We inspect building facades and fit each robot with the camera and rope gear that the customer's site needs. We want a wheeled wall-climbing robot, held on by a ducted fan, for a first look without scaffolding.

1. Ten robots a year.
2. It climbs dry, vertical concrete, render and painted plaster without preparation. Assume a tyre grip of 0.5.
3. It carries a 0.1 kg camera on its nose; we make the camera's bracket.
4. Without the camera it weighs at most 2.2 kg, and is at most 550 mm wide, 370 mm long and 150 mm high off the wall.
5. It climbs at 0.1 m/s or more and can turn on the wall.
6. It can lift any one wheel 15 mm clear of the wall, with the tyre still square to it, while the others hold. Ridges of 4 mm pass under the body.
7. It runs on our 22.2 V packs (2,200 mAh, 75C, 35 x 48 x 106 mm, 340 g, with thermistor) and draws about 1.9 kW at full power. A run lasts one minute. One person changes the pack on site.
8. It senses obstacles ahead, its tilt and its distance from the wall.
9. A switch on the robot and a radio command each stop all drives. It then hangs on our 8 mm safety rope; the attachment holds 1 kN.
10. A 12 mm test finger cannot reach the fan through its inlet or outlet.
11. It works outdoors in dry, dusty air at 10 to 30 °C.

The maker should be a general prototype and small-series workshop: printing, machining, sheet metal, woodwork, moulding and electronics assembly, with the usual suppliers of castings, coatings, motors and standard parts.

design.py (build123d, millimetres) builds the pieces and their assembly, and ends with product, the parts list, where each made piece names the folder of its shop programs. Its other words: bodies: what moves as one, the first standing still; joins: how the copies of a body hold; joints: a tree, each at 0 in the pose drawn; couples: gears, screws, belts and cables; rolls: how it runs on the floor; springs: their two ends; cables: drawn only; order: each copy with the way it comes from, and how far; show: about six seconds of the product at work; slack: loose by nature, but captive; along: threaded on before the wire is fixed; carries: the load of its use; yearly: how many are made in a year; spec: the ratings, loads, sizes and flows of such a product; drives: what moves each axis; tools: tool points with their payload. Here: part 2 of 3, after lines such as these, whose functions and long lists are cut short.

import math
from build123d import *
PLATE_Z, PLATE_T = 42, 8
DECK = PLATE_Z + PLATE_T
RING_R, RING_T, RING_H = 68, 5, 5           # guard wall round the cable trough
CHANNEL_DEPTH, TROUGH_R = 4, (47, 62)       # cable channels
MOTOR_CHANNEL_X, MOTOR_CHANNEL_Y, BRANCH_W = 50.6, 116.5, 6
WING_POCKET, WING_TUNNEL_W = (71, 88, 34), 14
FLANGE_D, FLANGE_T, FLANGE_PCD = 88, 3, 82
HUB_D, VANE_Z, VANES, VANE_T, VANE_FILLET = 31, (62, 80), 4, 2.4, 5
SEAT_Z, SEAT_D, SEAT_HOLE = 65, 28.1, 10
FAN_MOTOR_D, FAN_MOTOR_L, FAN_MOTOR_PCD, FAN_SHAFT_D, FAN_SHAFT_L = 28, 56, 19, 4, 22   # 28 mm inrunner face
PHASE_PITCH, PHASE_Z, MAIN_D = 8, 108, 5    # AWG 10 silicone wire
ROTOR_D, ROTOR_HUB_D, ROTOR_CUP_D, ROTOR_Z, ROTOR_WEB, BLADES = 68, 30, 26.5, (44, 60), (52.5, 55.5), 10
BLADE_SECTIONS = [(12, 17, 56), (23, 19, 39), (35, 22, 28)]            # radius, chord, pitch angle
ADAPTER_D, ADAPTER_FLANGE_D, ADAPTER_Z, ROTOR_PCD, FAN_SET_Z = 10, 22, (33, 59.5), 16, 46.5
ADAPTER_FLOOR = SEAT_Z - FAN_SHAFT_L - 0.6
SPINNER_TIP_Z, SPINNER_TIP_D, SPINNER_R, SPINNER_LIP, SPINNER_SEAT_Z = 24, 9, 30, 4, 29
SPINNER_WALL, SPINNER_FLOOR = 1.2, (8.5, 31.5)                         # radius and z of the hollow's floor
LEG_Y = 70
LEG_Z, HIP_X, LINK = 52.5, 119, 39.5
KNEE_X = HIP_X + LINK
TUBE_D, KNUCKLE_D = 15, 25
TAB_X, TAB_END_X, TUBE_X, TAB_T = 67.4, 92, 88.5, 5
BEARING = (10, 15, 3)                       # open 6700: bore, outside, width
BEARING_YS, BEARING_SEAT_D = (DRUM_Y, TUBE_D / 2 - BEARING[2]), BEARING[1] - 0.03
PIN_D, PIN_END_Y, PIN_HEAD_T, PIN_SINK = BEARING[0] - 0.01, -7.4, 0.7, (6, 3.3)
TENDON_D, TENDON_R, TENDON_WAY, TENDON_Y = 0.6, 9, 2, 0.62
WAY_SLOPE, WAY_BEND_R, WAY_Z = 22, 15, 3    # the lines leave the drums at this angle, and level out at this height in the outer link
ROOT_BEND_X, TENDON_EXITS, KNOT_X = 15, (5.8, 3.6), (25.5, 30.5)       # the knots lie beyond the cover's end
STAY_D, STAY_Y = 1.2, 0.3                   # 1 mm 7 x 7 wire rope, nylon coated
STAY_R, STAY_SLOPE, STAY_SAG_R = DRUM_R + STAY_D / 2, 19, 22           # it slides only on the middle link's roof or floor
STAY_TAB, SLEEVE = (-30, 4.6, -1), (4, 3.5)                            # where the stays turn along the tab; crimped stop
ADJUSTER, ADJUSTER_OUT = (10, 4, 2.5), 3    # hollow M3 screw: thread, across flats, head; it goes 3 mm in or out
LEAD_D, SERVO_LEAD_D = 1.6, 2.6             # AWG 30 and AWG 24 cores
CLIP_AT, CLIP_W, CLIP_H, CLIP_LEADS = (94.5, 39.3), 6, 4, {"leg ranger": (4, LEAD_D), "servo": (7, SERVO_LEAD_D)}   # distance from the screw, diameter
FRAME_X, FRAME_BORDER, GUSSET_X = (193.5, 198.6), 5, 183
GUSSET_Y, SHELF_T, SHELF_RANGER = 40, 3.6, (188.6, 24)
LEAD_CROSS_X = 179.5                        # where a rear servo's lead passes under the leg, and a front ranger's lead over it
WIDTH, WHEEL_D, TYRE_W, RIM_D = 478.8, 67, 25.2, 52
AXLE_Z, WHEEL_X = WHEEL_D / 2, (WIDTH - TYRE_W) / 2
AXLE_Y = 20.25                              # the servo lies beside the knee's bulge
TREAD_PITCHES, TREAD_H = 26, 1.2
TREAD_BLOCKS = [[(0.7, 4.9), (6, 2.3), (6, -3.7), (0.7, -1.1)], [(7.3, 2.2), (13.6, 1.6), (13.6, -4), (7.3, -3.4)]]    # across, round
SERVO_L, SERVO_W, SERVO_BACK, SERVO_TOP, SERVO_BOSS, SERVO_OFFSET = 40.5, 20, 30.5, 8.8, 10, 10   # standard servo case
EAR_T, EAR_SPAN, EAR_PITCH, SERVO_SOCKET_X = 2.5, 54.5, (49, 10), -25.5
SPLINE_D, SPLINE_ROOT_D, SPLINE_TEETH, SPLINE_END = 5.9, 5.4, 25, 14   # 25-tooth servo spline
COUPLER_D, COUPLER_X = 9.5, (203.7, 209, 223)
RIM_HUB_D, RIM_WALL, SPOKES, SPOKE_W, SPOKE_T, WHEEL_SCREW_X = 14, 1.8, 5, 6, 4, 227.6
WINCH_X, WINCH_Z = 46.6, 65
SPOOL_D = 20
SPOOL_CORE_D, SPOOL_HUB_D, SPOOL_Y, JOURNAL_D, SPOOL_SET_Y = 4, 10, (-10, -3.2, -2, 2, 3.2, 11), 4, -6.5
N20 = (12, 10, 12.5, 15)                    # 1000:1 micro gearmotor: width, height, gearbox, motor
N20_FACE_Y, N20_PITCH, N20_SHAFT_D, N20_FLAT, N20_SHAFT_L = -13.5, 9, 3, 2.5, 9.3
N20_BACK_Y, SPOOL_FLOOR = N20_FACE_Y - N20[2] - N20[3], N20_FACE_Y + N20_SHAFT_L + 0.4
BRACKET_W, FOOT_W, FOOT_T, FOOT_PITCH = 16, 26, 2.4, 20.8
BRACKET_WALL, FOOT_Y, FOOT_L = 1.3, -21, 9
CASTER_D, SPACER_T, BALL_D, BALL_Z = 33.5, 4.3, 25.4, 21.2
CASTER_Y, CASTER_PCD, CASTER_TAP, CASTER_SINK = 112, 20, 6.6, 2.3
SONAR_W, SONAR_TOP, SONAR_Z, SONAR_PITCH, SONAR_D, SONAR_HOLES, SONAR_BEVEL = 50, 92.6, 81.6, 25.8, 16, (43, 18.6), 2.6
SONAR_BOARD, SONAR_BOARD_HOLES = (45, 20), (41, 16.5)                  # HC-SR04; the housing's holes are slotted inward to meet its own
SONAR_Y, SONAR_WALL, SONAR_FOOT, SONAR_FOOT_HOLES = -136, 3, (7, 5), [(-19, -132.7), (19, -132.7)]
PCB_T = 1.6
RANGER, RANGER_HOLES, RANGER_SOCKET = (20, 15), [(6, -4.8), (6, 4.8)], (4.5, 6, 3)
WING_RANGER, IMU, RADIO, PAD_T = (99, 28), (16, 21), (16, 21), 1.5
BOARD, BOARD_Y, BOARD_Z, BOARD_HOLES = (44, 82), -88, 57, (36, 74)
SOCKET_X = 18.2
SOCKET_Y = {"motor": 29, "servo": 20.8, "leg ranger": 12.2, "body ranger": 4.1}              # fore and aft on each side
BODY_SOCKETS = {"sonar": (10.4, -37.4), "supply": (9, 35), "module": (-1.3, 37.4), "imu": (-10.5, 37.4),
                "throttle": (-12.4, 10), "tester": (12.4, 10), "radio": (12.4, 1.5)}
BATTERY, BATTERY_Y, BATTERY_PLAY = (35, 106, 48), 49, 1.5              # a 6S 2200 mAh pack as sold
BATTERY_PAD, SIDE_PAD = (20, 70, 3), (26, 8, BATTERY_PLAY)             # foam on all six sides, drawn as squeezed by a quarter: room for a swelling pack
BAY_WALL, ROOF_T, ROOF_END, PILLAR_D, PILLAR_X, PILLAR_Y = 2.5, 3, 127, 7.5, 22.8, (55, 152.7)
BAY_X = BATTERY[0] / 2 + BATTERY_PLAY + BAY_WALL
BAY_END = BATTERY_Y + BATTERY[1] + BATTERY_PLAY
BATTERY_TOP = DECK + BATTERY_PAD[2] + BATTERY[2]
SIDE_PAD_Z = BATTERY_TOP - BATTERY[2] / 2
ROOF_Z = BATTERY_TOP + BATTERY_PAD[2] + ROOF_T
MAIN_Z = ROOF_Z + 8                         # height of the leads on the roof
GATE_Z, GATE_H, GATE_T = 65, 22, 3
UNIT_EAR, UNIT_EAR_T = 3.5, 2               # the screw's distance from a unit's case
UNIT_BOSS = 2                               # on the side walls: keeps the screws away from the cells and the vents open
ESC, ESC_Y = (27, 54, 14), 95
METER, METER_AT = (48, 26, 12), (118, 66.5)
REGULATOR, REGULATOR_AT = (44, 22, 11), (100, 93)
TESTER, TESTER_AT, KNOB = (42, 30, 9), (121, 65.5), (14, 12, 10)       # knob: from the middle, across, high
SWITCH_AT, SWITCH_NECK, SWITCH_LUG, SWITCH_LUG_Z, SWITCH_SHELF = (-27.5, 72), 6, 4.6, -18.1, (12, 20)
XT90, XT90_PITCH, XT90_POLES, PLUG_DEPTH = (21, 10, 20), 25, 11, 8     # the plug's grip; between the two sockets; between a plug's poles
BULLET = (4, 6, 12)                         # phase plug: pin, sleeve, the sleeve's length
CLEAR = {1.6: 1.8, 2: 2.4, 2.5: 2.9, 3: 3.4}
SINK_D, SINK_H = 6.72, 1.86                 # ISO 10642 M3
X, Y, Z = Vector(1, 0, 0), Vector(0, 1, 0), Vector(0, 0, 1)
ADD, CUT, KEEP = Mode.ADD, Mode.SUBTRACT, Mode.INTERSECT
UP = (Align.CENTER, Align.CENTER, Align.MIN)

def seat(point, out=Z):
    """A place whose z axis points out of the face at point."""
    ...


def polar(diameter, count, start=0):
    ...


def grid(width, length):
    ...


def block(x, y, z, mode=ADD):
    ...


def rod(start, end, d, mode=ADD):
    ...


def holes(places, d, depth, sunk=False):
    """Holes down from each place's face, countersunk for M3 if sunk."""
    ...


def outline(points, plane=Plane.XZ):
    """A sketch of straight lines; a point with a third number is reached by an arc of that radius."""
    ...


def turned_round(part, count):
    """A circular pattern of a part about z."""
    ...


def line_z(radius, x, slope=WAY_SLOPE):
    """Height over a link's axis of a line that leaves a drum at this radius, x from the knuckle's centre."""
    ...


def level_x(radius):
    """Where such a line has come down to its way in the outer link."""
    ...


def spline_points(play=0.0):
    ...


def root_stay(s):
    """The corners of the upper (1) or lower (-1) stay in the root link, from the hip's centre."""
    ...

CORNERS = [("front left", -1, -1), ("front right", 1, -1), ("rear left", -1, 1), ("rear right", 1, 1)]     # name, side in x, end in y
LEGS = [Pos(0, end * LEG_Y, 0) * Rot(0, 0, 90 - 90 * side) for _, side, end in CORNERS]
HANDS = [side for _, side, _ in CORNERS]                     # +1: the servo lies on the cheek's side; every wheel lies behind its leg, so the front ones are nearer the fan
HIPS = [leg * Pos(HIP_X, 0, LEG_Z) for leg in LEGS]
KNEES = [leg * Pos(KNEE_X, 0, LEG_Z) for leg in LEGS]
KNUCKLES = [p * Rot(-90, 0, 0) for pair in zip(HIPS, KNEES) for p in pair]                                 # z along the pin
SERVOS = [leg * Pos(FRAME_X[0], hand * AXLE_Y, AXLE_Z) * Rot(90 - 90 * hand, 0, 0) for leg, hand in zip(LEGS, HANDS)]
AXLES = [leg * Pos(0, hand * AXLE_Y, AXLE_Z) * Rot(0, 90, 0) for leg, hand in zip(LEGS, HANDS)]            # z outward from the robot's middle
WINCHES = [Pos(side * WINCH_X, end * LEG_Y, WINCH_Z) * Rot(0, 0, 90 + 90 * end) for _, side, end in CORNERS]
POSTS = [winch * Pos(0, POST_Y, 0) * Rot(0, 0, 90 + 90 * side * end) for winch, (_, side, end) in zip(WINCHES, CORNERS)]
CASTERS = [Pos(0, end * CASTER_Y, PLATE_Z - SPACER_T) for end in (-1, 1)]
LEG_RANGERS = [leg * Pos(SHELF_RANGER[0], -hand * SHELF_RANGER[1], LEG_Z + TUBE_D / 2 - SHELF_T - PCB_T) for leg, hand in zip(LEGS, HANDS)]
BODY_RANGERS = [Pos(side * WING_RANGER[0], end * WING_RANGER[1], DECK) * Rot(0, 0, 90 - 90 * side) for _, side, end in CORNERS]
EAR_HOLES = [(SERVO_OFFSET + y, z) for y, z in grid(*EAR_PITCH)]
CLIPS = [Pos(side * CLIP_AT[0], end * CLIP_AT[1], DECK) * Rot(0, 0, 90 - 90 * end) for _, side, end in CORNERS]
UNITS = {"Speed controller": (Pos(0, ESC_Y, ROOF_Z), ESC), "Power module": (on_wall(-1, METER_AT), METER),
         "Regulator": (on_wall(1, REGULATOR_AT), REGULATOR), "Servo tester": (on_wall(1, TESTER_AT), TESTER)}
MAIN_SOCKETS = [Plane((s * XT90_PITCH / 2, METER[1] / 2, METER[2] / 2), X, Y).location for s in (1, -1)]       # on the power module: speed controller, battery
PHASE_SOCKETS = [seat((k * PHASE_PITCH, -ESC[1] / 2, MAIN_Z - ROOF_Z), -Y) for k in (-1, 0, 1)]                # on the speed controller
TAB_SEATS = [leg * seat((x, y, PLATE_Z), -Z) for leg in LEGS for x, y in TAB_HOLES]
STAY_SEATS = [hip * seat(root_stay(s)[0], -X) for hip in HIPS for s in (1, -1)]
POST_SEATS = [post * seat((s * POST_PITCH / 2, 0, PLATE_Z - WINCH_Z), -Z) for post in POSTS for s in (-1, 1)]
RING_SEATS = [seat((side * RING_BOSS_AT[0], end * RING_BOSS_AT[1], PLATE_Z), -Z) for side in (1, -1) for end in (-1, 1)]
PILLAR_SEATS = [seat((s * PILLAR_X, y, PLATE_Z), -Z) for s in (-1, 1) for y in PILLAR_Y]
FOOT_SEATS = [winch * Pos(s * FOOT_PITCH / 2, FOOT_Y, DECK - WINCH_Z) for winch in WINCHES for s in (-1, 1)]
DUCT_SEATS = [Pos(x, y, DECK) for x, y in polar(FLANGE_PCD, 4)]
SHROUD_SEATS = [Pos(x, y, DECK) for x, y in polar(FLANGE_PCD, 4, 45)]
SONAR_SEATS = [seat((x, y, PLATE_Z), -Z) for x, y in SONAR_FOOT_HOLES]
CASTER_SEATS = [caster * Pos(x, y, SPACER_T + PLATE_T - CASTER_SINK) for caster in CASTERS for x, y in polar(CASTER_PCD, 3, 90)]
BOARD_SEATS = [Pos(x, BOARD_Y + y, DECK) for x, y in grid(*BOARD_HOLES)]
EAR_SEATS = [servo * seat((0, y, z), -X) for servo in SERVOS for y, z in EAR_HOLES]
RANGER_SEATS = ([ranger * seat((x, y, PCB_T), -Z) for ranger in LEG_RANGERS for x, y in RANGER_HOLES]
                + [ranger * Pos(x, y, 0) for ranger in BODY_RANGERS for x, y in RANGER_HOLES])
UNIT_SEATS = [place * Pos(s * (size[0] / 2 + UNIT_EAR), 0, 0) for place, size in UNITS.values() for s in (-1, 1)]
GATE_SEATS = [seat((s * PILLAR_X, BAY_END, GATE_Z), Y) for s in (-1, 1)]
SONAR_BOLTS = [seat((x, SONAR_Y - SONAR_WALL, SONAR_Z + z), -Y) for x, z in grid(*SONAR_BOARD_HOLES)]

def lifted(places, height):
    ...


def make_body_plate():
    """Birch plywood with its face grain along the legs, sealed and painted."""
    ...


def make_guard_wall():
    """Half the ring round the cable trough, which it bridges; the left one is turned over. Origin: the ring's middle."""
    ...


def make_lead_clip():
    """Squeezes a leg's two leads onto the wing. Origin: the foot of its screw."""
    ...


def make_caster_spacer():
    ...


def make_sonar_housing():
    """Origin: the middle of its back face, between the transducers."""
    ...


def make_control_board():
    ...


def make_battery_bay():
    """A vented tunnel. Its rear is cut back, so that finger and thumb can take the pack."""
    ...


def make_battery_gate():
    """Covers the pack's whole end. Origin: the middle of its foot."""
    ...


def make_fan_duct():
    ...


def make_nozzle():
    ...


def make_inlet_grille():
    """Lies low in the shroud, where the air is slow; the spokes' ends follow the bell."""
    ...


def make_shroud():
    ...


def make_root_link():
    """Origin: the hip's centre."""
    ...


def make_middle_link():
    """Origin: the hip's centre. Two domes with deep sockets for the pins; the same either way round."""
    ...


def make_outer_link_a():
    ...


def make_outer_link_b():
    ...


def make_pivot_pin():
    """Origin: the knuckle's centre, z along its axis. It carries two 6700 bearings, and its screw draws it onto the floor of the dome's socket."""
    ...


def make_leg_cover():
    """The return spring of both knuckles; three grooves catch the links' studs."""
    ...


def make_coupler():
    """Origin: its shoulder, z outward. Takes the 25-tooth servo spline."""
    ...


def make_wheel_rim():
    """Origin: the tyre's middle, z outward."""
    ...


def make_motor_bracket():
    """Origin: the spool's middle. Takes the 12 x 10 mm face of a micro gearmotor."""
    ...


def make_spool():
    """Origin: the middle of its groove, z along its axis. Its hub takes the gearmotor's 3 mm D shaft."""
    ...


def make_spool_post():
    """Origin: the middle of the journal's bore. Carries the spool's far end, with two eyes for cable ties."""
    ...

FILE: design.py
# ================================================================ bought units
def make_fan_motor():
    with BuildPart() as motor:
        Cylinder(FAN_MOTOR_D / 2, FAN_MOTOR_L, align=UP)
        chamfer(motor.edges().filter_by(GeomType.CIRCLE), 0.6)
        for k in (-1, 0, 1):
            rod((k * PHASE_PITCH, 0, PHASE_Z - SEAT_Z), (k * PHASE_PITCH, FAN_MOTOR_D / 2 + 1, PHASE_Z - SEAT_Z), MAIN_D + 0.6)
        holes([seat((0, 0, 0), -Z)], FAN_SHAFT_D + 0.06, FAN_MOTOR_L - 4)
        holes([seat((x, y, 0), -Z) for x, y in polar(FAN_MOTOR_PCD, 4)], 3, 6)
        holes([Pos(x, y, FAN_MOTOR_L) for x, y in polar(18, 6)], 4, 2)
    return motor.part


def make_fan_motor_shaft():
    with BuildPart() as shaft:
        rod((0, 0, -FAN_SHAFT_L), (0, 0, FAN_MOTOR_L - 4.1), FAN_SHAFT_D - 0.01)
        block((-FAN_SHAFT_D, FAN_SHAFT_D), (FAN_SHAFT_D / 2 - 0.5, FAN_SHAFT_D), (-FAN_SHAFT_L, -FAN_SHAFT_L + 10), CUT)
    return shaft.part


def make_fan_rotor():
    """Turns anticlockwise as seen from the wall, which tightens the spinner's screw."""
    low, high = ROTOR_Z
    with BuildPart() as blade:
        for r, chord, pitch in BLADE_SECTIONS:
            with BuildSketch(Plane((r, 0, (low + high) / 2), Y, X)):
                RectangleRounded(chord, 1.3, 0.5, rotation=pitch)
        loft()
        Cylinder(ROTOR_D / 2, 2 * high, rotation=(0, 0, 180), align=UP, mode=KEEP)
    with BuildPart() as rotor:
        rod((0, 0, low), (0, 0, high), ROTOR_HUB_D)
        add(turned_round(blade.part, BLADES))
        rod((0, 0, low), (0, 0, ROTOR_WEB[0]), ROTOR_CUP_D, CUT)
        rod((0, 0, ROTOR_WEB[1]), (0, 0, high), ROTOR_CUP_D, CUT)
        holes([Pos(0, 0, high)], ADAPTER_D, high - low)
        holes([Pos(x, y, high) for x, y in polar(ROTOR_PCD, 2)], CLEAR[2.5], high - low)
    return rotor.part


def make_rotor_adapter():
    (low, high), boss, flange = ADAPTER_Z, ADAPTER_D / 2 - 0.01, ADAPTER_FLANGE_D / 2
    floor, drilled = ADAPTER_FLOOR, FAN_SHAFT_D / 2 - 0.1
    with BuildPart() as adapter:
        revolve(outline([(1.5, low), (boss - 0.5, low), (boss, low + 0.5), (boss, ROTOR_WEB[1]), (flange, ROTOR_WEB[1]), (flange, high),
                         (FAN_SHAFT_D / 2 + 0.3, high), (FAN_SHAFT_D / 2, high - 0.3), (FAN_SHAFT_D / 2, floor), (drilled, floor), (drilled, floor - 0.6),
                         (1.5, floor - 0.84)]), Axis.Z)
        holes([Pos(x, y, high) for x, y in polar(ROTOR_PCD, 2)], 2.5, high - ROTOR_WEB[1])
        holes([seat((0, ADAPTER_D / 2, FAN_SET_Z), Y)], 3, ADAPTER_D / 2)
    return adapter.part


def make_spinner():
    base, lip, floor = ROTOR_Z[0], ROTOR_CUP_D / 2, SPINNER_FLOOR[1]
    with BuildPart() as spinner:
        revolve(outline([(3, SPINNER_TIP_Z), (SPINNER_TIP_D / 2, SPINNER_TIP_Z), (ROTOR_HUB_D / 2, base, -SPINNER_R), (lip, base), (lip, base + SPINNER_LIP - 0.3),
                         (lip - 0.3, base + SPINNER_LIP), (lip - SPINNER_WALL, base + SPINNER_LIP), (lip - SPINNER_WALL, base - SPINNER_LIP), SPINNER_FLOOR,
                         (CLEAR[3] / 2, floor), (CLEAR[3] / 2, SPINNER_SEAT_Z), (3, SPINNER_SEAT_Z)]), Axis.Z)
    return spinner.part


def make_servo():
    """Origin: the output's axis on the ears' face, x outward."""
    with BuildPart() as servo:
        block((-SERVO_BACK, SERVO_TOP), (SERVO_OFFSET - SERVO_L / 2, SERVO_OFFSET + SERVO_L / 2), (-SERVO_W / 2, SERVO_W / 2))
        fillet(servo.faces().sort_by(Axis.X)[-1].edges().filter_by(Axis.Z), 3)
        fillet(servo.faces().sort_by(Axis.X)[-1].edges().filter_by(Axis.Y), 0.6)
        block((-EAR_T, 0), (SERVO_OFFSET - EAR_SPAN / 2, SERVO_OFFSET + EAR_SPAN / 2), (-SERVO_W / 2 + 0.7, SERVO_W / 2 - 0.7))
        with Locations(seat((SERVO_TOP, 0, 0), X)):
            Cone(7, 5.5, SERVO_BOSS - SERVO_TOP, align=UP)
        holes([seat((0, y, z), X) for y, z in EAR_HOLES], 4.2, EAR_T)
        for y, z in EAR_HOLES:
            block((-EAR_T, 0), (y, y + math.copysign(4, y)), (z - 0.7, z + 0.7), CUT)
        holes([seat((SERVO_BOSS, 0, 0), X)], SPLINE_D + 0.16, 12)
        end = SERVO_OFFSET + SERVO_L / 2
        block((SERVO_SOCKET_X - 2, SERVO_SOCKET_X + 2), (end - 3, end), (-3.7, 3.7), CUT)
    return servo.part


def make_servo_plug():
    with BuildPart() as plug:
        end = SERVO_OFFSET + SERVO_L / 2
        block((SERVO_SOCKET_X - 2, SERVO_SOCKET_X + 2), (end - 3, end + 0.5), (-3.7, 3.7))
        holes([seat((SERVO_SOCKET_X, end + 0.5, 2.5 * k), Y) for k in (-1, 0, 1)], 1.2, 1)
    return plug.part


def make_servo_output():
    """Origin as the case's, z along the axis."""
    with BuildPart() as output:
        rod((0, 0, SERVO_BOSS - 11.9), (0, 0, SERVO_BOSS), SPLINE_D + 0.1)
        with BuildSketch(Plane.XY.offset(SERVO_BOSS)):
            Polygon(*spline_points(), align=None)
        extrude(amount=SPLINE_END - SERVO_BOSS)
        holes([Pos(0, 0, SPLINE_END)], 3, 7)
    return output.part


def make_tyre():
    r, w, bead = WHEEL_D / 2, TYRE_W / 2, RIM_D / 2
    base, side = r - TREAD_H, w - 0.4
    beads = [(bead + 1.1, side), (bead + 1.1, w - 1.5), (bead, w - 1.5), (bead, w - 4), (r - 5, w - 4)]
    with BuildPart() as pitch:
        for points in TREAD_BLOCKS:
            for s in (-1, 1):
                u, v = (sum(c) / len(points) for c in zip(*points))
                loft([outline([(s * (u + (a - u) * size), v + (b - v) * size) for a, b in points], Plane((x, 0, 0), Z, X))
                      for x, size in ((r - 5.5, 1.12), (r - 2, 1.12), (r + 0.5, 0.7))], ruled=True)
        crown = [(r - 4.8, -w), (r - 4, -w), (r - 1.1, 3 - w, -3.4), (r, -0.5, -42), (r, 0.5), (r - 1.1, w - 3, -42), (r - 4, w, -3.4), (r - 4.8, w)]
        revolve(outline(crown).rotate(Axis.Z, 180), Axis.Z, mode=KEEP)
    with BuildPart() as tyre:
        carcass = [(base - 3, -side), (base - 1, 2 - side), (base, -0.5), (base, 0.5), (base - 1, side - 2), (base - 3, side)]
        revolve(outline([*carcass, *beads, *[(x, -z) for x, z in beads[::-1]]]), Axis.Z)
        add(turned_round(pitch.part, TREAD_PITCHES))
    return tyre.part


def make_gearbox():
    """Three plates on two pillars, with the spur gears between. Origin as the bracket's."""
    with BuildPart() as gearbox:
        for y0, y1 in ((0, 2), (7, 7.7), (N20[2] - 0.7, N20[2])):
            block((-N20[0] / 2, N20[0] / 2), (N20_FACE_Y - y1, N20_FACE_Y - y0), (-N20[1] / 2, N20[1] / 2))
        for x, z, d in ((-4.3, 3.3, 2.2), (4.3, -3.3, 2.2), (0, 0, 6), (2.4, 2.2, 4.6), (-2.4, -2.2, 4.6)):
            rod((x, N20_FACE_Y - 1, z), (x, N20_FACE_Y - N20[2] + 0.5, z), d)
        rod((0, N20_FACE_Y, 0), (0, N20_FACE_Y + 0.6, 0), 3.9)
        holes([seat((0, N20_FACE_Y + 0.6, 0), Y)], N20_SHAFT_D + 0.06, 6)
        holes([seat((s * N20_PITCH / 2, N20_FACE_Y, 0), Y) for s in (-1, 1)], 1.6, 2.2)
    return gearbox.part


def make_gearmotor():
    with BuildPart() as motor:
        with BuildSketch(Plane.XZ.offset(N20[2] - N20_FACE_Y)):
            Circle(N20[0] / 2)
            Rectangle(N20[0] + 1, N20[1], mode=KEEP)
        extrude(amount=N20[3])
        rod((0, N20_BACK_Y, 0), (0, N20_BACK_Y - 1.2, 0), 5)
        holes([seat((0, N20_BACK_Y - 1.2, 0), -Y)], 1.5, 0.6)
        for s in (-1, 1):
            block((s * 3.5, s * 3.8), (N20_BACK_Y - 1.5, N20_BACK_Y), (-0.75, 0.75))
    return motor.part


def make_gearmotor_shaft():
    with BuildPart() as shaft:
        rod((0, N20_FACE_Y - 5.3, 0), (0, N20_FACE_Y + N20_SHAFT_L, 0), N20_SHAFT_D - 0.02)
        block((-2, 2), (N20_FACE_Y + 1.5, N20_FACE_Y + N20_SHAFT_L), (N20_FLAT - N20_SHAFT_D / 2, 2), CUT)
    return shaft.part


def make_caster():
    """Origin: the middle of its mounting face."""
    r, centre = CASTER_D / 2, BALL_Z - PLATE_Z + SPACER_T
    with BuildPart() as caster:
        revolve(outline([(0, 0), (r, 0), (r, -8.9), (14.8, -8.9), (14.8, -10.3), (15.3, -10.3), (14.45, -17.6, 30), (14, -17.6), (13.9, -18.1), (14.3, -18.1), (12.9, -20.7), (0, -20.7)]), Axis.Z)
        with Locations((0, 0, centre)):
            Sphere(BALL_D / 2 + 0.05, mode=CUT)
        with Locations((0, 0, -2.15)), PolarLocations(r, 3, -64):
            Box(4, 6, 4.3, mode=CUT)
        with Locations((0, 0, -6.7)), PolarLocations(r, 3, -124):
            Box(5, 3.2, 8.8, mode=CUT)
        with Locations((0, 0, -6.7)), PolarLocations(r - 3.3, 3, -124):
            Cylinder(2.8, 2.2, rotation=(90, 0, 0))
        with Locations((0, 0, -15)), PolarLocations(15, 3, -94):
            Box(7, 0.5, 12, mode=CUT)
        holes([Pos(x, y, 0) for x, y in polar(CASTER_PCD, 3, 90)], 3, CASTER_TAP)
    return caster.part


def make_ball():
    with BuildPart() as ball:
        Sphere(BALL_D / 2)
    return ball.part


def make_ring(inner, outer, width):
    with BuildPart() as ring:
        Cylinder(outer / 2, width, align=UP)
        Cylinder(inner / 2, width, align=UP, mode=CUT)
    return ring.part


def make_sonar_board():
    """Origin as the housing's."""
    with BuildPart() as board:
        block((-SONAR_BOARD[0] / 2, SONAR_BOARD[0] / 2), (0, PCB_T), (-SONAR_BOARD[1] / 2, SONAR_BOARD[1] / 2))
        block((-4.5, 4.5), (-1.5, 0), (-9.3, -7.7))
        block((-5, 5), (PCB_T, PCB_T + 3.5), (-9.5, -5.5))
        holes([seat((x, 0, z), -Y) for x, z in grid(*SONAR_BOARD_HOLES)], CLEAR[1.6], PCB_T)
    return board.part


def make_transducer():
    with BuildPart() as can:
        Cylinder(SONAR_D / 2, 12, align=UP)
        holes([Pos(0, 0, 12)], SONAR_D - 3, 1)
    return can.part


def make_crystal():
    with BuildPart() as crystal:
        with BuildSketch():
            SlotOverall(10, 3.6)
        extrude(amount=3.4)
    return crystal.part


def make_ranger():
    """Sensor and socket on its underside; the socket opens toward -x."""
    with BuildPart() as ranger:
        Box(*RANGER, PCB_T, align=UP)
        block((-2.2, 2.2), (-1.2, 1.2), (-1, 0))
        block((-RANGER[0] / 2, RANGER_SOCKET[0] - RANGER[0] / 2), (-RANGER_SOCKET[1] / 2, RANGER_SOCKET[1] / 2), (-RANGER_SOCKET[2], 0))
        holes([Pos(x, y, PCB_T) for x, y in RANGER_HOLES], CLEAR[2], PCB_T)
    return ranger.part


def make_imu():
    with BuildPart() as imu:
        Box(*IMU, PCB_T, align=UP)
        block((-4, 0), (-2, 2), (PCB_T, PCB_T + 0.9))
        block((IMU[0] / 2 - RANGER_SOCKET[0], IMU[0] / 2), (-RANGER_SOCKET[1] / 2, RANGER_SOCKET[1] / 2), (PCB_T, PCB_T + RANGER_SOCKET[2]))
    return imu.part


def make_receiver():
    """Its socket opens toward -x; the ceramic aerial stands at the other end."""
    with BuildPart() as receiver:
        Box(*RADIO, PCB_T, align=UP)
        block((3, 6), (-1.5, 1.5), (PCB_T, PCB_T + 4))
        block((-RADIO[0] / 2, RANGER_SOCKET[0] - RADIO[0] / 2), (-RANGER_SOCKET[1] / 2, RANGER_SOCKET[1] / 2), (PCB_T, PCB_T + RANGER_SOCKET[2]))
    return receiver.part


def make_slab(size, radius):
    with BuildPart() as slab:
        Box(*size, align=UP)
        fillet(slab.edges().filter_by(Axis.Y if size[2] > 2 * radius else Axis.Z), radius)
    return slab.part


def make_unit(size, fins=0, knob=None, plugs=()):
    """A cased power unit with two screw ears, and sockets for these plugs."""
    with BuildPart() as unit:
        Box(*size, align=UP)
        fillet(unit.edges().filter_by(Axis.Z), 2)
        with BuildSketch():
            SlotCenterToCenter(size[0] + 2 * UNIT_EAR, 6)
            with GridLocations(size[0] + 2 * UNIT_EAR, 0, 2, 1):
                Circle(CLEAR[2] / 2, mode=CUT)
        extrude(amount=UNIT_EAR_T)
        if fins:
            with Locations((0, 0, size[2])), GridLocations(size[0] / (fins + 1), 0, fins, 1):
                Box(1.6, size[1], 5, mode=CUT)
        if knob:
            rod((knob[0], 0, size[2]), (knob[0], 0, size[2] + knob[2]), knob[1])
        for plug in plugs:
            add(plug, mode=CUT)
    return unit.part


def make_main_plug():
    """XT90, keyed by two bevels. Origin: the socket's mouth."""
    with BuildPart() as plug:
        for inset, length in ((0, XT90[2]), (2, -PLUG_DEPTH)):
            with BuildSketch() as section:
                Rectangle(XT90[0] - inset, XT90[1] - inset)
                chamfer(section.vertices().group_by(Axis.X)[0], 2)
            extrude(amount=length)
    return plug.part


def make_phase_plug():
    with BuildPart() as plug:
        rod((0, 0, -PLUG_DEPTH), (0, 0, 0), BULLET[0])
        rod((0, 0, 0), (0, 0, BULLET[2]), BULLET[1])
    return plug.part


def make_adjuster():
    """Origin: under its head."""
    length, across, head = ADJUSTER
    with BuildPart() as adjuster:
        with BuildSketch():
            RegularPolygon(across / 2, 6, major_radius=False)
        extrude(amount=head)
        rod((0, 0, -length), (0, 0, 0), 3)
        holes([Pos(0, 0, head)], STAY_D + 0.2, head + length)
    return adjuster.part


def make_switch():
    with BuildPart() as switch:
        block((-6.5, 6.5), (-4, 4), (-13, -ROOF_T))
        block((-5, 5), (-0.4, 0.4), (SWITCH_LUG_Z, -13))
        rod((0, 0, -ROOF_T), (0, 0, 5), SWITCH_NECK)
        rod((0, 0, 5), (0, 0, 14.7), 3)
    return switch.part


def make_screw(d, length, head_d=0, head_h=0, key=0, form="cap"):
    """Origin: the face that bears on the work (a countersunk or set screw's top); the shank points to -z."""
    r, h = d / 2, head_d / 2
    head = {"cap": [(r, 0), (h, 0), (h, head_h - 0.1 * d), (h - 0.1 * d, head_h), (0, head_h)], "dome": [(r, 0), (h, 0), (h, 0.3), (0.45 * h, head_h, -1.3 * h), (0, head_h)],
            "sunk": [(r, r - h), (h, 0), (0, 0)], "set": [(r, 0), (0, 0)]}[form]
    with BuildPart() as screw:
        revolve(outline([(0, -length), (r - 0.12 * d, -length), (r, -length + 0.12 * d), *head]), Axis.Z)
        with BuildSketch(Plane.XY.offset(head_h)):
            RegularPolygon(key / 2, 6, major_radius=False)
        extrude(amount=-0.4 * d, mode=CUT)
    return screw.part


def make_insert(d, length):
    with BuildPart() as insert:
        rod((0, 0, -length), (0, 0, 0), d + 1)
        holes([Location()], d, length)
    return insert.part


def make_nut(d, across, height):
    with BuildPart() as nut:
        with BuildSketch():
            RegularPolygon(across / 2, 6, major_radius=False)
            Circle(d / 2, mode=CUT)
        extrude(amount=height)
    return nut.part


# ================================================================ assembly
HERE = [Location()]
SONAR = Pos(0, SONAR_Y, SONAR_Z)
SPOOLS = [winch * Rot(-90, 0, 0) for winch in WINCHES]
PLACES = {
    "Body plate": HERE, "Fan duct": HERE, "Nozzle": HERE, "Shroud": HERE, "Inlet grille": HERE, "Fan rotor": HERE, "Rotor adapter": HERE, "Spinner": HERE, "Battery bay": HERE,
    "Guard wall": [Pos(0, 0, DECK + RING_H / 2) * Rot(0, turn, 0) for turn in (0, 180)], "Guard screw": RING_SEATS, "Guard insert": lifted(RING_SEATS, -PLATE_T),
    "Fan motor": [Pos(0, 0, SEAT_Z)], "Fan motor shaft": [Pos(0, 0, SEAT_Z)],
    "Root link": HIPS, "Middle link": HIPS, "Leg cover": [hip * Pos(LINK / 2, 0, 0) for hip in HIPS],
    "Outer link A": [knee for knee, hand in zip(KNEES, HANDS) if hand > 0], "Outer link B": [knee for knee, hand in zip(KNEES, HANDS) if hand < 0],
    "Pivot pin": KNUCKLES, **dict.fromkeys(("Bearing inner ring", "Bearing outer ring"), [knuckle * Pos(0, 0, y) for knuckle in KNUCKLES for y in BEARING_YS]),
    "Stay insert": STAY_SEATS, "Stay adjuster": lifted(STAY_SEATS, ADJUSTER_OUT),
    "Stay sleeve": lifted(STAY_SEATS, ADJUSTER_OUT + ADJUSTER[2]) + [leg * seat((FRAME_X[1] - SLEEVE[1] - 0.5, 0, LEG_Z + s * WAY_Z), X) for leg in LEGS for s in (1, -1)],
    "Lead clip": CLIPS, "Clip screw": lifted(CLIPS, CLIP_H), "Clip insert": CLIPS,
    "Servo": SERVOS, "Servo plug": SERVOS, "Servo output": lifted(AXLES, FRAME_X[0]), "Coupler": lifted(AXLES, COUPLER_X[1]), "Wheel rim": lifted(AXLES, WHEEL_X),
    "Tyre": [Pos(axle.position) * Rot(0, 90, 0) for axle in lifted(AXLES, WHEEL_X)],
    "Motor bracket": WINCHES, "Gearmotor": WINCHES, "Gearbox": WINCHES, "Gearmotor shaft": WINCHES, "Spool": SPOOLS, "Spool post": POSTS,
    "Caster spacer": CASTERS, "Caster": CASTERS, "Caster ball": [Pos(0, end * CASTER_Y, BALL_Z) for end in (-1, 1)],
    "Ultrasonic housing": [SONAR], "Ultrasonic board": [SONAR], "Ultrasonic crystal": [SONAR * Plane((0, 0, 8.2), X, -Y).location],
    "Ultrasonic transducer": [SONAR * seat((s * SONAR_PITCH / 2, 0, 0), -Y) for s in (-1, 1)],
    "Laser ranger": LEG_RANGERS + BODY_RANGERS, "Foam pad": [Pos(side * WING_RANGER[0], 0, DECK) for side in (-1, 1)],
    "Inertial unit": [Pos(-WING_RANGER[0], 0, DECK + PAD_T)], "Radio receiver": [Pos(WING_RANGER[0], 0, DECK + PAD_T)],
    "Control board": [Pos(0, BOARD_Y, BOARD_Z)],
    "Battery pad": [Pos(0, (BATTERY_Y + ROOF_END) / 2, z) for z in (DECK, BATTERY_TOP)], "Battery": [Pos(0, BATTERY_Y + BATTERY[1] / 2, DECK + BATTERY_PAD[2])],
    "Side pad": [Plane(at, Z.cross(way), way).location for at, way in (*[((s * (BAY_X - BAY_WALL), ESC_Y, SIDE_PAD_Z), X * -s) for s in (-1, 1)],
                                                                       ((0, BATTERY_Y - BATTERY_PLAY, BATTERY_TOP - SIDE_PAD[1]), Y), ((0, BAY_END, SIDE_PAD_Z), -Y))],
    "Main plug": [UNITS["Power module"][0] * socket for socket in MAIN_SOCKETS], "Phase plug": [UNITS["Speed controller"][0] * socket for socket in PHASE_SOCKETS],
    "Battery gate": [Plane((0, BAY_END, DECK), -X, Y).location], "Stop switch": [Pos(*SWITCH_AT, ROOF_Z) * Rot(0, 0, 90)], "Switch nut": [Pos(*SWITCH_AT, ROOF_Z) * Rot(0, 0, 30)],
    **{name: [place] for name, (place, _) in UNITS.items()},
    "Tab screw": TAB_SEATS, "Tab insert": lifted(TAB_SEATS, -PLATE_T), "Post screw": POST_SEATS, "Post insert": lifted(POST_SEATS, -PLATE_T),
    "Bay screw": PILLAR_SEATS, "Bay insert": lifted(PILLAR_SEATS, -PLATE_T), "Gate screw": lifted(GATE_SEATS, GATE_T), "Gate insert": GATE_SEATS,
    "Pin screw": lifted(KNUCKLES, TUBE_D / 2 + PIN_HEAD_T - PIN_SINK[1]), "Pin insert": lifted(KNUCKLES, PIN_END_Y),
    "Servo screw": lifted(EAR_SEATS, EAR_T), "Servo insert": EAR_SEATS, "Wheel screw": lifted(AXLES, WHEEL_SCREW_X),
    "Ranger screw": lifted(RANGER_SEATS, PCB_T), "Ranger insert": RANGER_SEATS, "Unit screw": lifted(UNIT_SEATS, UNIT_EAR_T), "Unit insert": UNIT_SEATS,
    "Bracket screw": lifted(FOOT_SEATS, FOOT_T), "Bracket insert": FOOT_SEATS, "Board screw": lifted(BOARD_SEATS, BOARD_Z - DECK + PCB_T), "Board insert": BOARD_SEATS,
    "Board spacer": BOARD_SEATS,
    "Flange screw": lifted(DUCT_SEATS + SHROUD_SEATS, FLANGE_T), "Flange insert": DUCT_SEATS + SHROUD_SEATS,
    "Housing screw": SONAR_SEATS, "Housing insert": lifted(SONAR_SEATS, -PLATE_T), "Caster screw": CASTER_SEATS,
    "Ultrasonic screw": SONAR_BOLTS, "Ultrasonic nut": [bolt * Pos(0, 0, -SONAR_WALL - PCB_T) * Rot(180, 0, 0) for bolt in SONAR_BOLTS],
    "Gearmotor screw": [winch * seat((s * N20_PITCH / 2, N20_FACE_Y + BRACKET_WALL, 0), Y) for winch in WINCHES for s in (-1, 1)],
    "Spool set screw": [winch * Pos(0, SPOOL_SET_Y, N20_FLAT - N20_SHAFT_D / 2 + 4) for winch in WINCHES],
    "Fan motor screw": [seat((x, y, VANE_Z[0]), -Z) for x, y in polar(FAN_MOTOR_PCD, 4)],
    "Adapter set screw": [seat((0, FAN_SHAFT_D / 2 - 0.5 + 3, FAN_SET_Z), Y)],
    "Rotor screw": [seat((x, y, ROTOR_WEB[0]), -Z) for x, y in polar(ROTOR_PCD, 2)], "Spinner screw": [seat((0, 0, SPINNER_SEAT_Z), -Z)],
}


def placed(name, piece):
    return [place * piece for place in PLACES[name]]


if __name__ == "__main__":
    sunk = lambda length: make_screw(3, length, SINK_D, 0, 2, "sunk")
    button = lambda length: make_screw(3, length, 5.7, 1.65, 2, "dome")
    cap = lambda d, length: make_screw(d, length, *{1.6: (3, 1.6, 1.5), 2: (3.8, 2, 1.5), 2.5: (4.5, 2.5, 2), 3: (5.5, 3, 2.5)}[d])
    assembly = Compound(children=[
        *placed("Body plate", make_body_plate()),  # Body plate
        *placed("Guard wall", make_guard_wall()),  # Guard wall
        *placed("Fan duct", make_fan_duct()),  # Fan duct
        *placed("Nozzle", make_nozzle()),  # Nozzle
        *placed("Shroud", make_shroud()),  # Shroud
        *placed("Inlet grille", make_inlet_grille()),  # Inlet grille
        *placed("Fan motor", make_fan_motor()),  # Fan motor
        *placed("Fan motor shaft", make_fan_motor_shaft()),  # Fan motor shaft
        *placed("Rotor adapter", make_rotor_adapter()),  # Rotor adapter
        *placed("Fan rotor", make_fan_rotor()),  # Fan rotor
        *placed("Spinner", make_spinner()),  # Spinner
        *placed("Root link", make_root_link()),  # Root link
        *placed("Middle link", make_middle_link()),  # Middle link
        *placed("Outer link A", make_outer_link_a()),  # Outer link A
        *placed("Outer link B", make_outer_link_b()),  # Outer link B
        *placed("Leg cover", make_leg_cover()),  # Leg cover
        *placed("Pivot pin", make_pivot_pin()),  # Pivot pin
        *placed("Bearing inner ring", make_ring(BEARING[0], 11.8, BEARING[2])),  # Bearing inner ring
        *placed("Bearing outer ring", make_ring(11.9, BEARING[1], BEARING[2])),  # Bearing outer ring
        *placed("Stay adjuster", make_adjuster()),  # Stay adjuster
        *placed("Stay sleeve", make_ring(STAY_D, *SLEEVE)),  # Stay sleeve
        *placed("Lead clip", make_lead_clip()),  # Lead clip
        *placed("Servo", make_servo()),  # Servo
        *placed("Servo plug", make_servo_plug()),  # Servo plug
        *placed("Servo output", make_servo_output()),  # Servo output
        *placed("Coupler", make_coupler()),  # Coupler
        *placed("Wheel rim", make_wheel_rim()),  # Wheel rim
        *placed("Tyre", make_tyre()),  # Tyre
        *placed("Motor bracket", make_motor_bracket()),  # Motor bracket
        *placed("Gearmotor", make_gearmotor()),  # Gearmotor
        *placed("Gearbox", make_gearbox()),  # Gearbox
        *placed("Gearmotor shaft", make_gearmotor_shaft()),  # Gearmotor shaft
        *placed("Spool", make_spool()),  # Spool
        *placed("Spool post", make_spool_post()),  # Spool post
        *placed("Caster spacer", make_caster_spacer()),  # Caster spacer
        *placed("Caster", make_caster()),  # Caster
        *placed("Caster ball", make_ball()),  # Caster ball
        *placed("Ultrasonic housing", make_sonar_housing()),  # Ultrasonic housing
        *placed("Ultrasonic board", make_sonar_board()),  # Ultrasonic board
        *placed("Ultrasonic transducer", make_transducer()),  # Ultrasonic transducer
        *placed("Ultrasonic crystal", make_crystal()),  # Ultrasonic crystal
        *placed("Laser ranger", make_ranger()),  # Laser ranger
        *placed("Foam pad", make_slab((*IMU, PAD_T), 1)),  # Foam pad
        *placed("Inertial unit", make_imu()),  # Inertial unit
        *placed("Radio receiver", make_receiver()),  # Radio receiver
        *placed("Control board", make_control_board()),  # Control board
        *placed("Board spacer", make_ring(2.7, 5, BOARD_Z - DECK)),  # Board spacer
        *placed("Battery bay", make_battery_bay()),  # Battery bay
        *placed("Battery gate", make_battery_gate()),  # Battery gate
        *placed("Battery pad", make_slab(BATTERY_PAD, 3)),  # Battery pad
        *placed("Side pad", make_slab(SIDE_PAD, 1)),  # Side pad
        *placed("Battery", make_slab(BATTERY, 3)),  # Battery
        *placed("Speed controller", make_unit(ESC, fins=7, plugs=[socket * make_phase_plug() for socket in PHASE_SOCKETS])),  # Speed controller
        *placed("Power module", make_unit(METER, plugs=[socket * make_main_plug() for socket in MAIN_SOCKETS])),  # Power module
        *placed("Main plug", make_main_plug()),  # Main plug

        *placed("Phase plug", make_phase_plug()),  # Phase plug
        *placed("Regulator", make_unit(REGULATOR)),  # Regulator
        *placed("Servo tester", make_unit(TESTER, knob=KNOB)),  # Servo tester
        *placed("Stop switch", make_switch()),  # Stop switch
        *placed("Switch nut", make_nut(SWITCH_NECK, 10, 3.2)),  # Switch nut
        *placed("Tab screw", sunk(12)),  # Tab screw
        *placed("Post screw", sunk(12)),  # Post screw
        *placed("Guard screw", sunk(12)),  # Guard screw
        *placed("Bay screw", sunk(12)),  # Bay screw
        *placed("Pin screw", button(16)),  # Pin screw
        *placed("Housing screw", sunk(12)),  # Housing screw
        *placed("Caster screw", button(16)),  # Caster screw
        *placed("Flange screw", button(8)),  # Flange screw
        *placed("Gate screw", button(8)),  # Gate screw
        *placed("Fan motor screw", button(8)),  # Fan motor screw
        *placed("Servo screw", button(6)),  # Servo screw
        *placed("Wheel screw", cap(3, 25)),  # Wheel screw
        *placed("Spinner screw", cap(3, 10)),  # Spinner screw
        *placed("Rotor screw", cap(2.5, 6)),  # Rotor screw
        *placed("Bracket screw", cap(2.5, 6)),  # Bracket screw
        *placed("Board screw", cap(2.5, 12)),  # Board screw
        *placed("Ranger screw", cap(2, 5)),  # Ranger screw
        *placed("Unit screw", cap(2, 5)),  # Unit screw
        *placed("Clip screw", cap(2, 8)),  # Clip screw
        *placed("Gearmotor screw", cap(1.6, 3)),  # Gearmotor screw
        *placed("Ultrasonic screw", cap(1.6, 6)),  # Ultrasonic screw
        *placed("Ultrasonic nut", make_nut(1.6, 3.2, 1.3)),  # Ultrasonic nut
        *placed("Spool set screw", make_screw(2.5, 4, key=1.3, form="set")),  # Spool set screw
        *placed("Adapter set screw", make_screw(3, 3, key=1.5, form="set")),  # Adapter set screw
        *placed("Tab insert", make_insert(3, 4)),  # Tab insert
        *placed("Post insert", make_insert(3, 4)),  # Post insert
        *placed("Guard insert", make_insert(3, 4)),  # Guard insert
        *placed("Bay insert", make_insert(3, 4)),  # Bay insert
        *placed("Gate insert", make_insert(3, 4)),  # Gate insert
        *placed("Pin insert", make_insert(3, 4)),  # Pin insert
        *placed("Servo insert", make_insert(3, 4)),  # Servo insert
        *placed("Flange insert", make_insert(3, 4)),  # Flange insert
        *placed("Housing insert", make_insert(3, 4)),  # Housing insert
        *placed("Bracket insert", make_insert(2.5, 4)),  # Bracket insert
        *placed("Board insert", make_insert(2.5, 4)),  # Board insert
        *placed("Ranger insert", make_insert(2, 3)),  # Ranger insert
        *placed("Unit insert", make_insert(2, 3)),  # Unit insert
        *placed("Clip insert", make_insert(2, 3)),  # Clip insert
        *placed("Stay insert", make_insert(3, 5)),  # Stay insert
    ])


# ================================================================ cables
BOARD_TOP, FLOOR_Z, LOOP_Z, DROP_X = BOARD_Z + PCB_T, DECK - CHANNEL_DEPTH, 73, 23.5
WIRE_D, POWER_D, CORD_D = 1, 2.4, 2.2       # AWG 26 and 16 silicone wire; cord with two or six cores
# a lane: x in the front channel, radius in the trough, y in the wing's tunnel, x in its pocket, height over their floor
LANES = {("servo", -1): (31.1, 58.9, -2.4, 76, 1.4), ("leg ranger", -1): (28.9, 56.8, -0.2, 78.3, 0.9), ("body ranger", -1): (28.9, 56.8, -0.2, 80.2, 2.6),
         ("servo", 1): (25, 52.9, 3.7, 76, 1.4), ("leg ranger", 1): (27.2, 55.1, 1.5, 78.3, 0.9), ("body ranger", 1): (27.2, 55.1, 1.5, 80.2, 2.6)}
POWER_LANE, SIGNAL_LANE = (29, 48.4), (31.3, 50.8)                     # x in the rear channel, radius in the trough


def cable(d, finish, *stretches, cores=1):
    """A cable along corners, given as (body, corners); each is rounded to 3.2 d, or to its fourth number."""
    corners = [(body, Vector(*p[:3]), p[3] if len(p) > 3 else 3.2 * d) for body, points in stretches for p in points]
    through = [(corners[0][0], corners[0][1], (corners[1][1] - corners[0][1]).normalized())]
    for (before, a, _), (body, p, radius), (_, b, _) in zip(corners, corners[1:], corners[2:]):
        u, v = (p - a).normalized(), (b - p).normalized()
        half = math.radians(u.get_angle(v)) / 2
        if half < 0.01:
            through.append((body, p, v))
        else:
            through += [(before, p - u * radius * math.tan(half), u), (body, p + v * radius * math.tan(half), v)]
    through.append((corners[-1][0], corners[-1][1], through[-1][2]))
    return {"d": d, "finish": finish, "cores": cores, "through": [[body, [round(c, 2) for c in p], [round(c, 3) for c in way]] for body, p, way in through]}


def on(place, points):
    return [(*(place * Pos(*p[:3])).position, *p[3:]) for p in points]


def off_board(socket, drop, z, top=LOOP_Z):
    """Up from a socket, over the board's edge and down into the channel."""
    return [(*socket, BOARD_TOP), (*socket, top), (*drop, top), (*drop, z)]


def lane(side, x, r, end, z):
    """Where the trough's lane of radius r meets the straight channel's lane at x."""
    return (side * x, end * (r - x / 2) / math.cos(math.radians(30)), z)


def round_fan(side, r, z, angles=(-45, -15)):
    corner = r / math.cos(math.radians(15))
    return [(side * corner * math.cos(math.radians(a)), corner * math.sin(math.radians(a)), z, 0.2 * r) for a in angles]


def to_rear(side, x, r, z):
    return [*round_fan(side, r, z, (-45, -15, 15)), (side * (x + 9), r - 16, z), lane(side, x, r + 2, 1, z)]


def to_wing(k, kind):
    """From a corner's socket, round the fan and through the tunnel into the wing's pocket."""
    _, side, end = CORNERS[k]
    x, r, tunnel_y, pocket_x, height = LANES[kind, end]
    y, z, (reach, top) = BOARD_Y + end * SOCKET_Y[kind], FLOOR_Z + height, (16, 77) if kind == "servo" else (10, LOOP_Z)
    channel = [lane(side, x, r, -1, z)] if y + reach < -TROUGH_R[1] else []
    return [*off_board((side * SOCKET_X, y), (side * DROP_X, y + reach), z, top), *channel, *round_fan(side, r, z), (side * r, tunnel_y, z), (side * pocket_x, tunnel_y, z)]


def body_ranger_lead(k):
    _, side, end = CORNERS[k]
    way, socket = to_wing(k, "body ranger"), (side * (WING_RANGER[0] - RANGER[0] / 2), end * WING_RANGER[1], DECK - RANGER_SOCKET[2] / 2)
    return cable(LEAD_D, "grey plastic", ("frame", [*way, (way[-1][0], *socket[1:]), socket]), cores=4)


def leg_lead(k, kind):
    """Leaves the wing under a clip and hangs in a slack bow beside the leg, so that it is laid and changed with its plugs on."""
    (name, side, end), hand, (offset, d), way = CORNERS[k], HANDS[k], CLIP_LEADS[kind], to_wing(k, kind)
    (x, _, low), y, z = way[-1], CLIP_AT[1] + offset, DECK + d / 2
    way += [(x, end * WING_TUNNEL_W, low), (x, end * (WING_POCKET[2] - 3), z), (x, end * y, z), (side * (CLIP_AT[0] + 2 * CLIP_W), end * y, z)]
    bow, tip_x = (side * (HIP_X + LINK / 2), end * (y - 7), z, LINK), KNEE_X + 8
    if kind == "leg ranger":
        socket_z = LEG_RANGERS[k].position.Z - RANGER_SOCKET[2] / 2
        tip = [(tip_x, -SHELF_RANGER[1], socket_z), (SHELF_RANGER[0] - RANGER[0] / 2, -SHELF_RANGER[1], socket_z)]
        if end < 0:         # a front ranger lies beyond its leg: the lead rises clear of the servo's and crosses over
            bow, above = (*bow[:2], z + 6, LINK), LEG_Z + 12
            tip = [(LEAD_CROSS_X, 12, above), (LEAD_CROSS_X, -13, above), (tip_x, -SHELF_RANGER[1], above), *tip]
    else:
        socket_x, plug_y = FRAME_X[0] + SERVO_SOCKET_X, AXLE_Y + SERVO_OFFSET + SERVO_L / 2 + 0.5
        under, over, loop_y, loop_z = LEG_Z - 12, AXLE_Z + SERVO_W / 2 + 2.5, plug_y + 3.5 * d, AXLE_Z + 6.6 * d
        tip = [(tip_x, -AXLE_Y, under), (LEAD_CROSS_X, -AXLE_Y, under), (LEAD_CROSS_X, 3.5, under), (LEAD_CROSS_X, 9, over), (LEAD_CROSS_X, AXLE_Y, over),
               (socket_x, plug_y - 5, loop_z), (socket_x, loop_y, loop_z), (socket_x, loop_y, AXLE_Z), (socket_x, plug_y, AXLE_Z)]
        if end < 0:         # a front servo lies on the clip's side of its leg, so its lead needn't cross
            tip = tip[5:]
    tip = on(LEGS[k], [(px, hand * py, pz) for px, py, pz in tip])
    return cable(d, "black plastic" if kind == "servo" else "grey plastic", ("frame", way), (f"{name} middle link", [bow]),
                 (f"{name} outer link", [tuple((Vector(bow[:3]) + 3 * Vector(tip[0])) / 4), *tip]), cores=3 if kind == "servo" else 4)


def motor_wire(k, pole):
    _, side, end = CORNERS[k]
    socket, cross_y = (side * SOCKET_X, BOARD_Y + end * SOCKET_Y["motor"] - pole), end * (MOTOR_CHANNEL_Y + 0.6 * pole)
    x, z = side * (WINCH_X + 3.65 * pole), FLOOR_Z + 1.15 - 0.55 * pole
    if end < 0:
        way = off_board(socket, (side * (DROP_X + 4), cross_y), z, LOOP_Z - 3)
    else:
        way = [*off_board(socket, (side * DROP_X, socket[1] + 4), z, LOOP_Z - 3), *to_rear(side, *SIGNAL_LANE, z), (side * SIGNAL_LANE[0], cross_y, z)]
    return cable(WIRE_D, "white plastic", ("frame", [*way, (x, cross_y, z), (x, cross_y, WINCH_Z), (x, end * (LEG_Y - N20_BACK_Y + 1.5), WINCH_Z)]))


def crest(radius, slope):
    """Where a line that wraps the hip's drum would meet itself, if it came and left straight: x, z. slope: its angle in the middle link."""
    lean, far = math.radians(slope - WAY_SLOPE) / 2, radius / math.cos(math.radians(slope + WAY_SLOPE) / 2)
    return far * math.sin(lean), far * math.cos(lean)


def tendon(k):
    """One braided line, knotted on both sides of its middle in the outer link. Both ends wind on the spool: the run over the hip and under the knee lifts the wheel, the other presses it down."""
    (name, *_), leg, core = CORNERS[k], LEGS[k], (SPOOL_CORE_D + TENDON_D) / 2
    at = lambda s, *points: on(leg, [(x, s * TENDON_Y, LEG_Z + z, *radius) for x, z, *radius in points])
    (x, z), level, knot, spool = crest(TENDON_R, math.degrees(math.asin(2 * TENDON_R / LINK))), KNEE_X + level_x(TENDON_R), KNEE_X + KNOT_X[1] - 1.2, WINCH_Z - LEG_Z
    free = lambda s, z: [(WINCH_X, spool + s * core), (WINCH_X + SPOOL_D / 2, spool + s * core + (z - spool - s * core) * SPOOL_D / 2 / (TUBE_X - WINCH_X)), (TUBE_X, z),
                         (HIP_X - ROOT_BEND_X, s * line_z(TENDON_R, ROOT_BEND_X), WAY_BEND_R)]
    out, back = at(1, *free(1, TENDON_EXITS[0])), at(-1, *free(-1, TENDON_EXITS[1]))[::-1]
    return cable(TENDON_D, "white cord", (f"{name} spool", out[:1]), ("frame", out[1:]), (f"{name} middle link", at(1, (HIP_X + x, z, TENDON_R))),
                 (f"{name} outer link", at(1, (KNEE_X - x, -z, TENDON_R), (level, -WAY_Z), (knot, -WAY_Z)) + at(-1, (knot, WAY_Z), (level, WAY_Z))),
                 (f"{name} middle link", at(-1, (KNEE_X - x, z, TENDON_R))), ("frame", at(-1, (HIP_X + x, -z, TENDON_R)) + back[:-1]), (f"{name} spool", back[-1:]))


def stay(k, s):
    """Winds off one drum as it winds onto the other, without sliding on either. The two stays keep the outer link level; the lower one bears the wheel's moment.
    Each changes sides in the middle link, so that it lies beside the tendon on both drums."""
    (name, *_), (x, z), (first, *root) = CORNERS[k], crest(STAY_R, STAY_SLOPE), root_stay(s)
    tail = (first[0] - ADJUSTER_OUT - ADJUSTER[2] - SLEEVE[1], *first[1:])
    return cable(STAY_D, "clear plastic", ("frame", on(HIPS[k], [tail, *[(*corner, WAY_BEND_R) for corner in root]])),
                 (f"{name} middle link", on(HIPS[k], [(x, -s * STAY_Y, s * z, STAY_R), (LINK / 2, 0, s * line_z(STAY_R, LINK / 2, STAY_SLOPE), STAY_SAG_R)])),
                 (f"{name} outer link", on(KNEES[k], [(-x, s * STAY_Y, s * z, STAY_R), (level_x(STAY_R), s * STAY_Y, s * WAY_Z, WAY_BEND_R),
                                                      (KNOT_X[1], s * STAY_Y, s * WAY_Z), (FRAME_X[1] - KNEE_X, 0, s * WAY_Z)])))


def body_cables():
    run = lambda d, finish, *points, cores=1: cable(d, finish, ("frame", points), cores=cores)
    socket = {name: (x, BOARD_Y + y) for name, (x, y) in BODY_SOCKETS.items()}
    low, middle, high, wing_z = FLOOR_Z + 1.3, FLOOR_Z + 3.1, FLOOR_Z + 5.1, DECK + PAD_T + PCB_T + RANGER_SOCKET[2] / 2
    load, pack = (place.position for place in lifted(PLACES["Main plug"], XT90[2]))
    meter_front, meter_top, arch = METER_AT[0] - METER[0] / 2, METER_AT[1] + METER[1] / 2, BATTERY_TOP + 3.3 * MAIN_D
    pack_end, feed_x, feed_z = BATTERY_Y + BATTERY[1], BAY_X + UNIT_BOSS + REGULATOR[2] / 2, ROOF_Z + ESC[2] + CORD_D
    poles = ((-XT90_POLES / 2, "black plastic"), (XT90_POLES / 2, "red plastic"))
    return [
        *[run(MAIN_D, colour, (0, pack_end - 10 + y, BATTERY_TOP), (0, pack_end - 10 + y, arch), (pack.X, pack.Y + y, arch), (pack.X, pack.Y + y, pack.Z)) for y, colour in poles],
        *[run(MAIN_D, colour, (-ESC[0] / 2, load.Y + y, MAIN_Z), (load.X, load.Y + y, MAIN_Z, 3.05 * MAIN_D), (load.X, load.Y + y, load.Z)) for y, colour in poles],
        *[run(MAIN_D, colour, (x, ESC_Y - ESC[1] / 2 - BULLET[2], MAIN_Z), (x, 51.5, MAIN_Z), (x, 38.5, PHASE_Z), (x, FAN_MOTOR_D / 2 + 1, PHASE_Z))
          for x, colour in ((-PHASE_PITCH, "red plastic"), (0, "yellow plastic"), (PHASE_PITCH, "black plastic"))],
        # the pack's thermistor
        run(LEAD_D, "white plastic", (-10, pack_end - 3, BATTERY_TOP), (-10, pack_end - 3, ROOF_Z), (pack.X, pack_end - 3, ROOF_Z), (pack.X, pack_end - 3, meter_top - 4),
            (pack.X, meter_front + METER[0], meter_top - 4), cores=2),
        # the stop switch's loop
        *[run(WIRE_D, "red plastic", (SWITCH_AT[0], SWITCH_AT[1] + y, ROOF_Z + SWITCH_LUG_Z), (SWITCH_AT[0], SWITCH_AT[1] + y, z), (SWITCH_AT[0], meter_front, z))
          for y, z in ((SWITCH_LUG, meter_top - 3), (-SWITCH_LUG, meter_top - 6))],
        # to and from the regulator
        run(CORD_D, "black plastic", (pack.X, METER_AT[0], meter_top), (pack.X, METER_AT[0], feed_z), (feed_x, METER_AT[0], feed_z),
            (feed_x, METER_AT[0], REGULATOR_AT[1] + REGULATOR[1] / 2), cores=2),
        *[run(POWER_D, colour, *off_board((socket["supply"][0] + 2 * s, socket["supply"][1]), (DROP_X + 1.2 - 1.1 * s, -42.3 - s), z, 79 - s), *to_rear(1, *POWER_LANE, z),
              (POWER_LANE[0], 65 + 1.5 * s, z), (POWER_LANE[0], 65 + 1.5 * s, REGULATOR_AT[1] - 5 * s), (POWER_LANE[0], REGULATOR_AT[0] - REGULATOR[0] / 2, REGULATOR_AT[1] - 5 * s))
          for s, z, colour in ((-1, low + POWER_D + 0.1, "red plastic"), (1, low, "black plastic"))],
        # signals
        run(LEAD_D, "grey plastic", *off_board(socket["throttle"], (-DROP_X, -46), low, 83), *to_rear(-1, *POWER_LANE, low),
            (-POWER_LANE[0], ESC_Y - 10, low), (-POWER_LANE[0], ESC_Y - 10, MAIN_Z), (-ESC[0] / 2, ESC_Y - 10, MAIN_Z), cores=2),
        *[run(d, "grey plastic", *off_board(socket[kind], (side * DROP_X, drop_y), high, top), *to_rear(side, *SIGNAL_LANE, high),
              (side * SIGNAL_LANE[0], 70, high), (side * SIGNAL_LANE[0], 82, DECK + 8), (side * SIGNAL_LANE[0], front, DECK + 8), cores=cores)
          for kind, side, d, cores, drop_y, top, front in (("module", -1, CORD_D, 6, -43.3, 77, meter_front), ("tester", 1, LEAD_D, 3, -46, 83, TESTER_AT[0] - TESTER[0] / 2))],
        *[run(LEAD_D, "grey plastic", *off_board(socket[kind], (side * DROP_X, -48), middle, top), *round_fan(side, SIGNAL_LANE[1], middle), (side * SIGNAL_LANE[1], 5.9, middle),
              (side * 74, 5.9, middle), (side * 85, 0, wing_z), (side * (WING_RANGER[0] - IMU[0] / 2), 0, wing_z), cores=4) for kind, side, top in (("imu", -1, LOOP_Z), ("radio", 1, 81))],
        run(LEAD_D, "grey plastic", (*socket["sonar"], BOARD_TOP), (*socket["sonar"], SONAR_Z - 7.5), (4, SONAR_Y + PCB_T + 3.5, SONAR_Z - 7.5), cores=4),
    ]


# ================================================================ product
def copies(name, k=0, each=None):
    """The names of the k-th set of so many copies of a piece; all of them if each is left out."""
    each = each or len(PLACES[name])
    return [f"{name}-{k * each + n + 1}" for n in range(each)]


def outer(k):
    return f"Outer link {'A' if HANDS[k] > 0 else 'B'}-{HANDS[:k + 1].count(HANDS[k])}"


def put(names, way=None, travel=20):
    step = {"put": [names] if isinstance(names, str) else names}
    return {**step, "from": list(way), "travel": travel} if way is not None else step


def group(name, *steps):
    return {"group": name, "steps": list(steps)}


def leg_steps(k):
    """One leg, built aside."""
    (name, side, _), one = CORNERS[k], lambda piece: f"{piece}-{k + 1}"
    out, cheek = X * side, Y * side
    bearings = lambda j: [put([f"Bearing {ring} ring-{4 * k + j + n}" for ring in ("inner", "outer")], way, 10) for n, way in ((1, -cheek), (2, cheek))]
    return [
        group(f"{name} root", put(one("Root link")), put(copies("Tab insert", k, 4), -Z, 8), put(copies("Stay insert", k, 2), -out, 8), put(copies("Stay adjuster", k, 2), -out, 12), *bearings(0)),
        group(f"{name} tip", put(outer(k)), put(copies("Servo insert", k, 4), -out, 6), put(copies("Ranger insert", k, 2), -Z, 6), *bearings(2),
              put(one("Laser ranger"), -Z, 10), put(copies("Ranger screw", k, 2), -Z, 10)),
        group(f"{name} leg", put(one("Middle link")), put(copies("Pin insert", k, 2), cheek, 14), put(f"@{name} root", cheek, 30),
              {"put": [f"@{name} tip"], "path": [list(cheek * 6), list(out * 30)]},
              put(copies("Pivot pin", k, 2), cheek, 18), put(copies("Pin screw", k, 2), cheek, 20),
              # the outer sleeves are crimped before threading, the inner ones in the open beyond the adjusters, which then take up the slack and set the wheel square
              put(copies("Stay sleeve", k + 4, 2), out, 8), put(copies("Stay sleeve", k, 2), -out, 8),
              {"put": [one("Leg cover")], "in_place": "opened"},       # it is stretched over the tab and rolled along the leg
              {"put": [one("Servo"), one("Servo output"), one("Servo plug")], "path": [list(out * -15), list(Z * -40)]},
              put(copies("Servo screw", k, 4), -out, 8)),
    ]


def winch_steps(k):
    (name, _, end), one = CORNERS[k], lambda piece: f"{piece}-{k + 1}"
    return [
        group(f"{name} winch", put(one("Motor bracket")), put([one("Gearbox"), one("Gearmotor"), one("Gearmotor shaft")], Y * end, 40),
              put(copies("Gearmotor screw", k, 2), Y * -end, 12), put(one("Spool"), Y * -end, 12), put(one("Spool set screw"), Z, 12)),
        group(f"{name} post", put(one("Spool post")), put(copies("Post insert", k, 2), -Z, 8)),
        put(f"@{name} post", Z, 40), put(copies("Post screw", k, 2), -Z, 16),
        {"put": [f"@{name} winch"], "path": [list(Y * 7 * end), list(Z * 40)]}, put(copies("Bracket screw", k, 2), Z, 25),
    ]


def wheel_steps(k):
    (name, side, _), one = CORNERS[k], lambda piece: f"{piece}-{k + 1}"
    return [group(f"{name} wheel", put(one("Wheel rim")), put(one("Tyre"), X * -side, 35)),
            put(one("Coupler"), X * side, 10), put(f"@{name} wheel", X * side, 25), put(one("Wheel screw"), X * side, 45)]
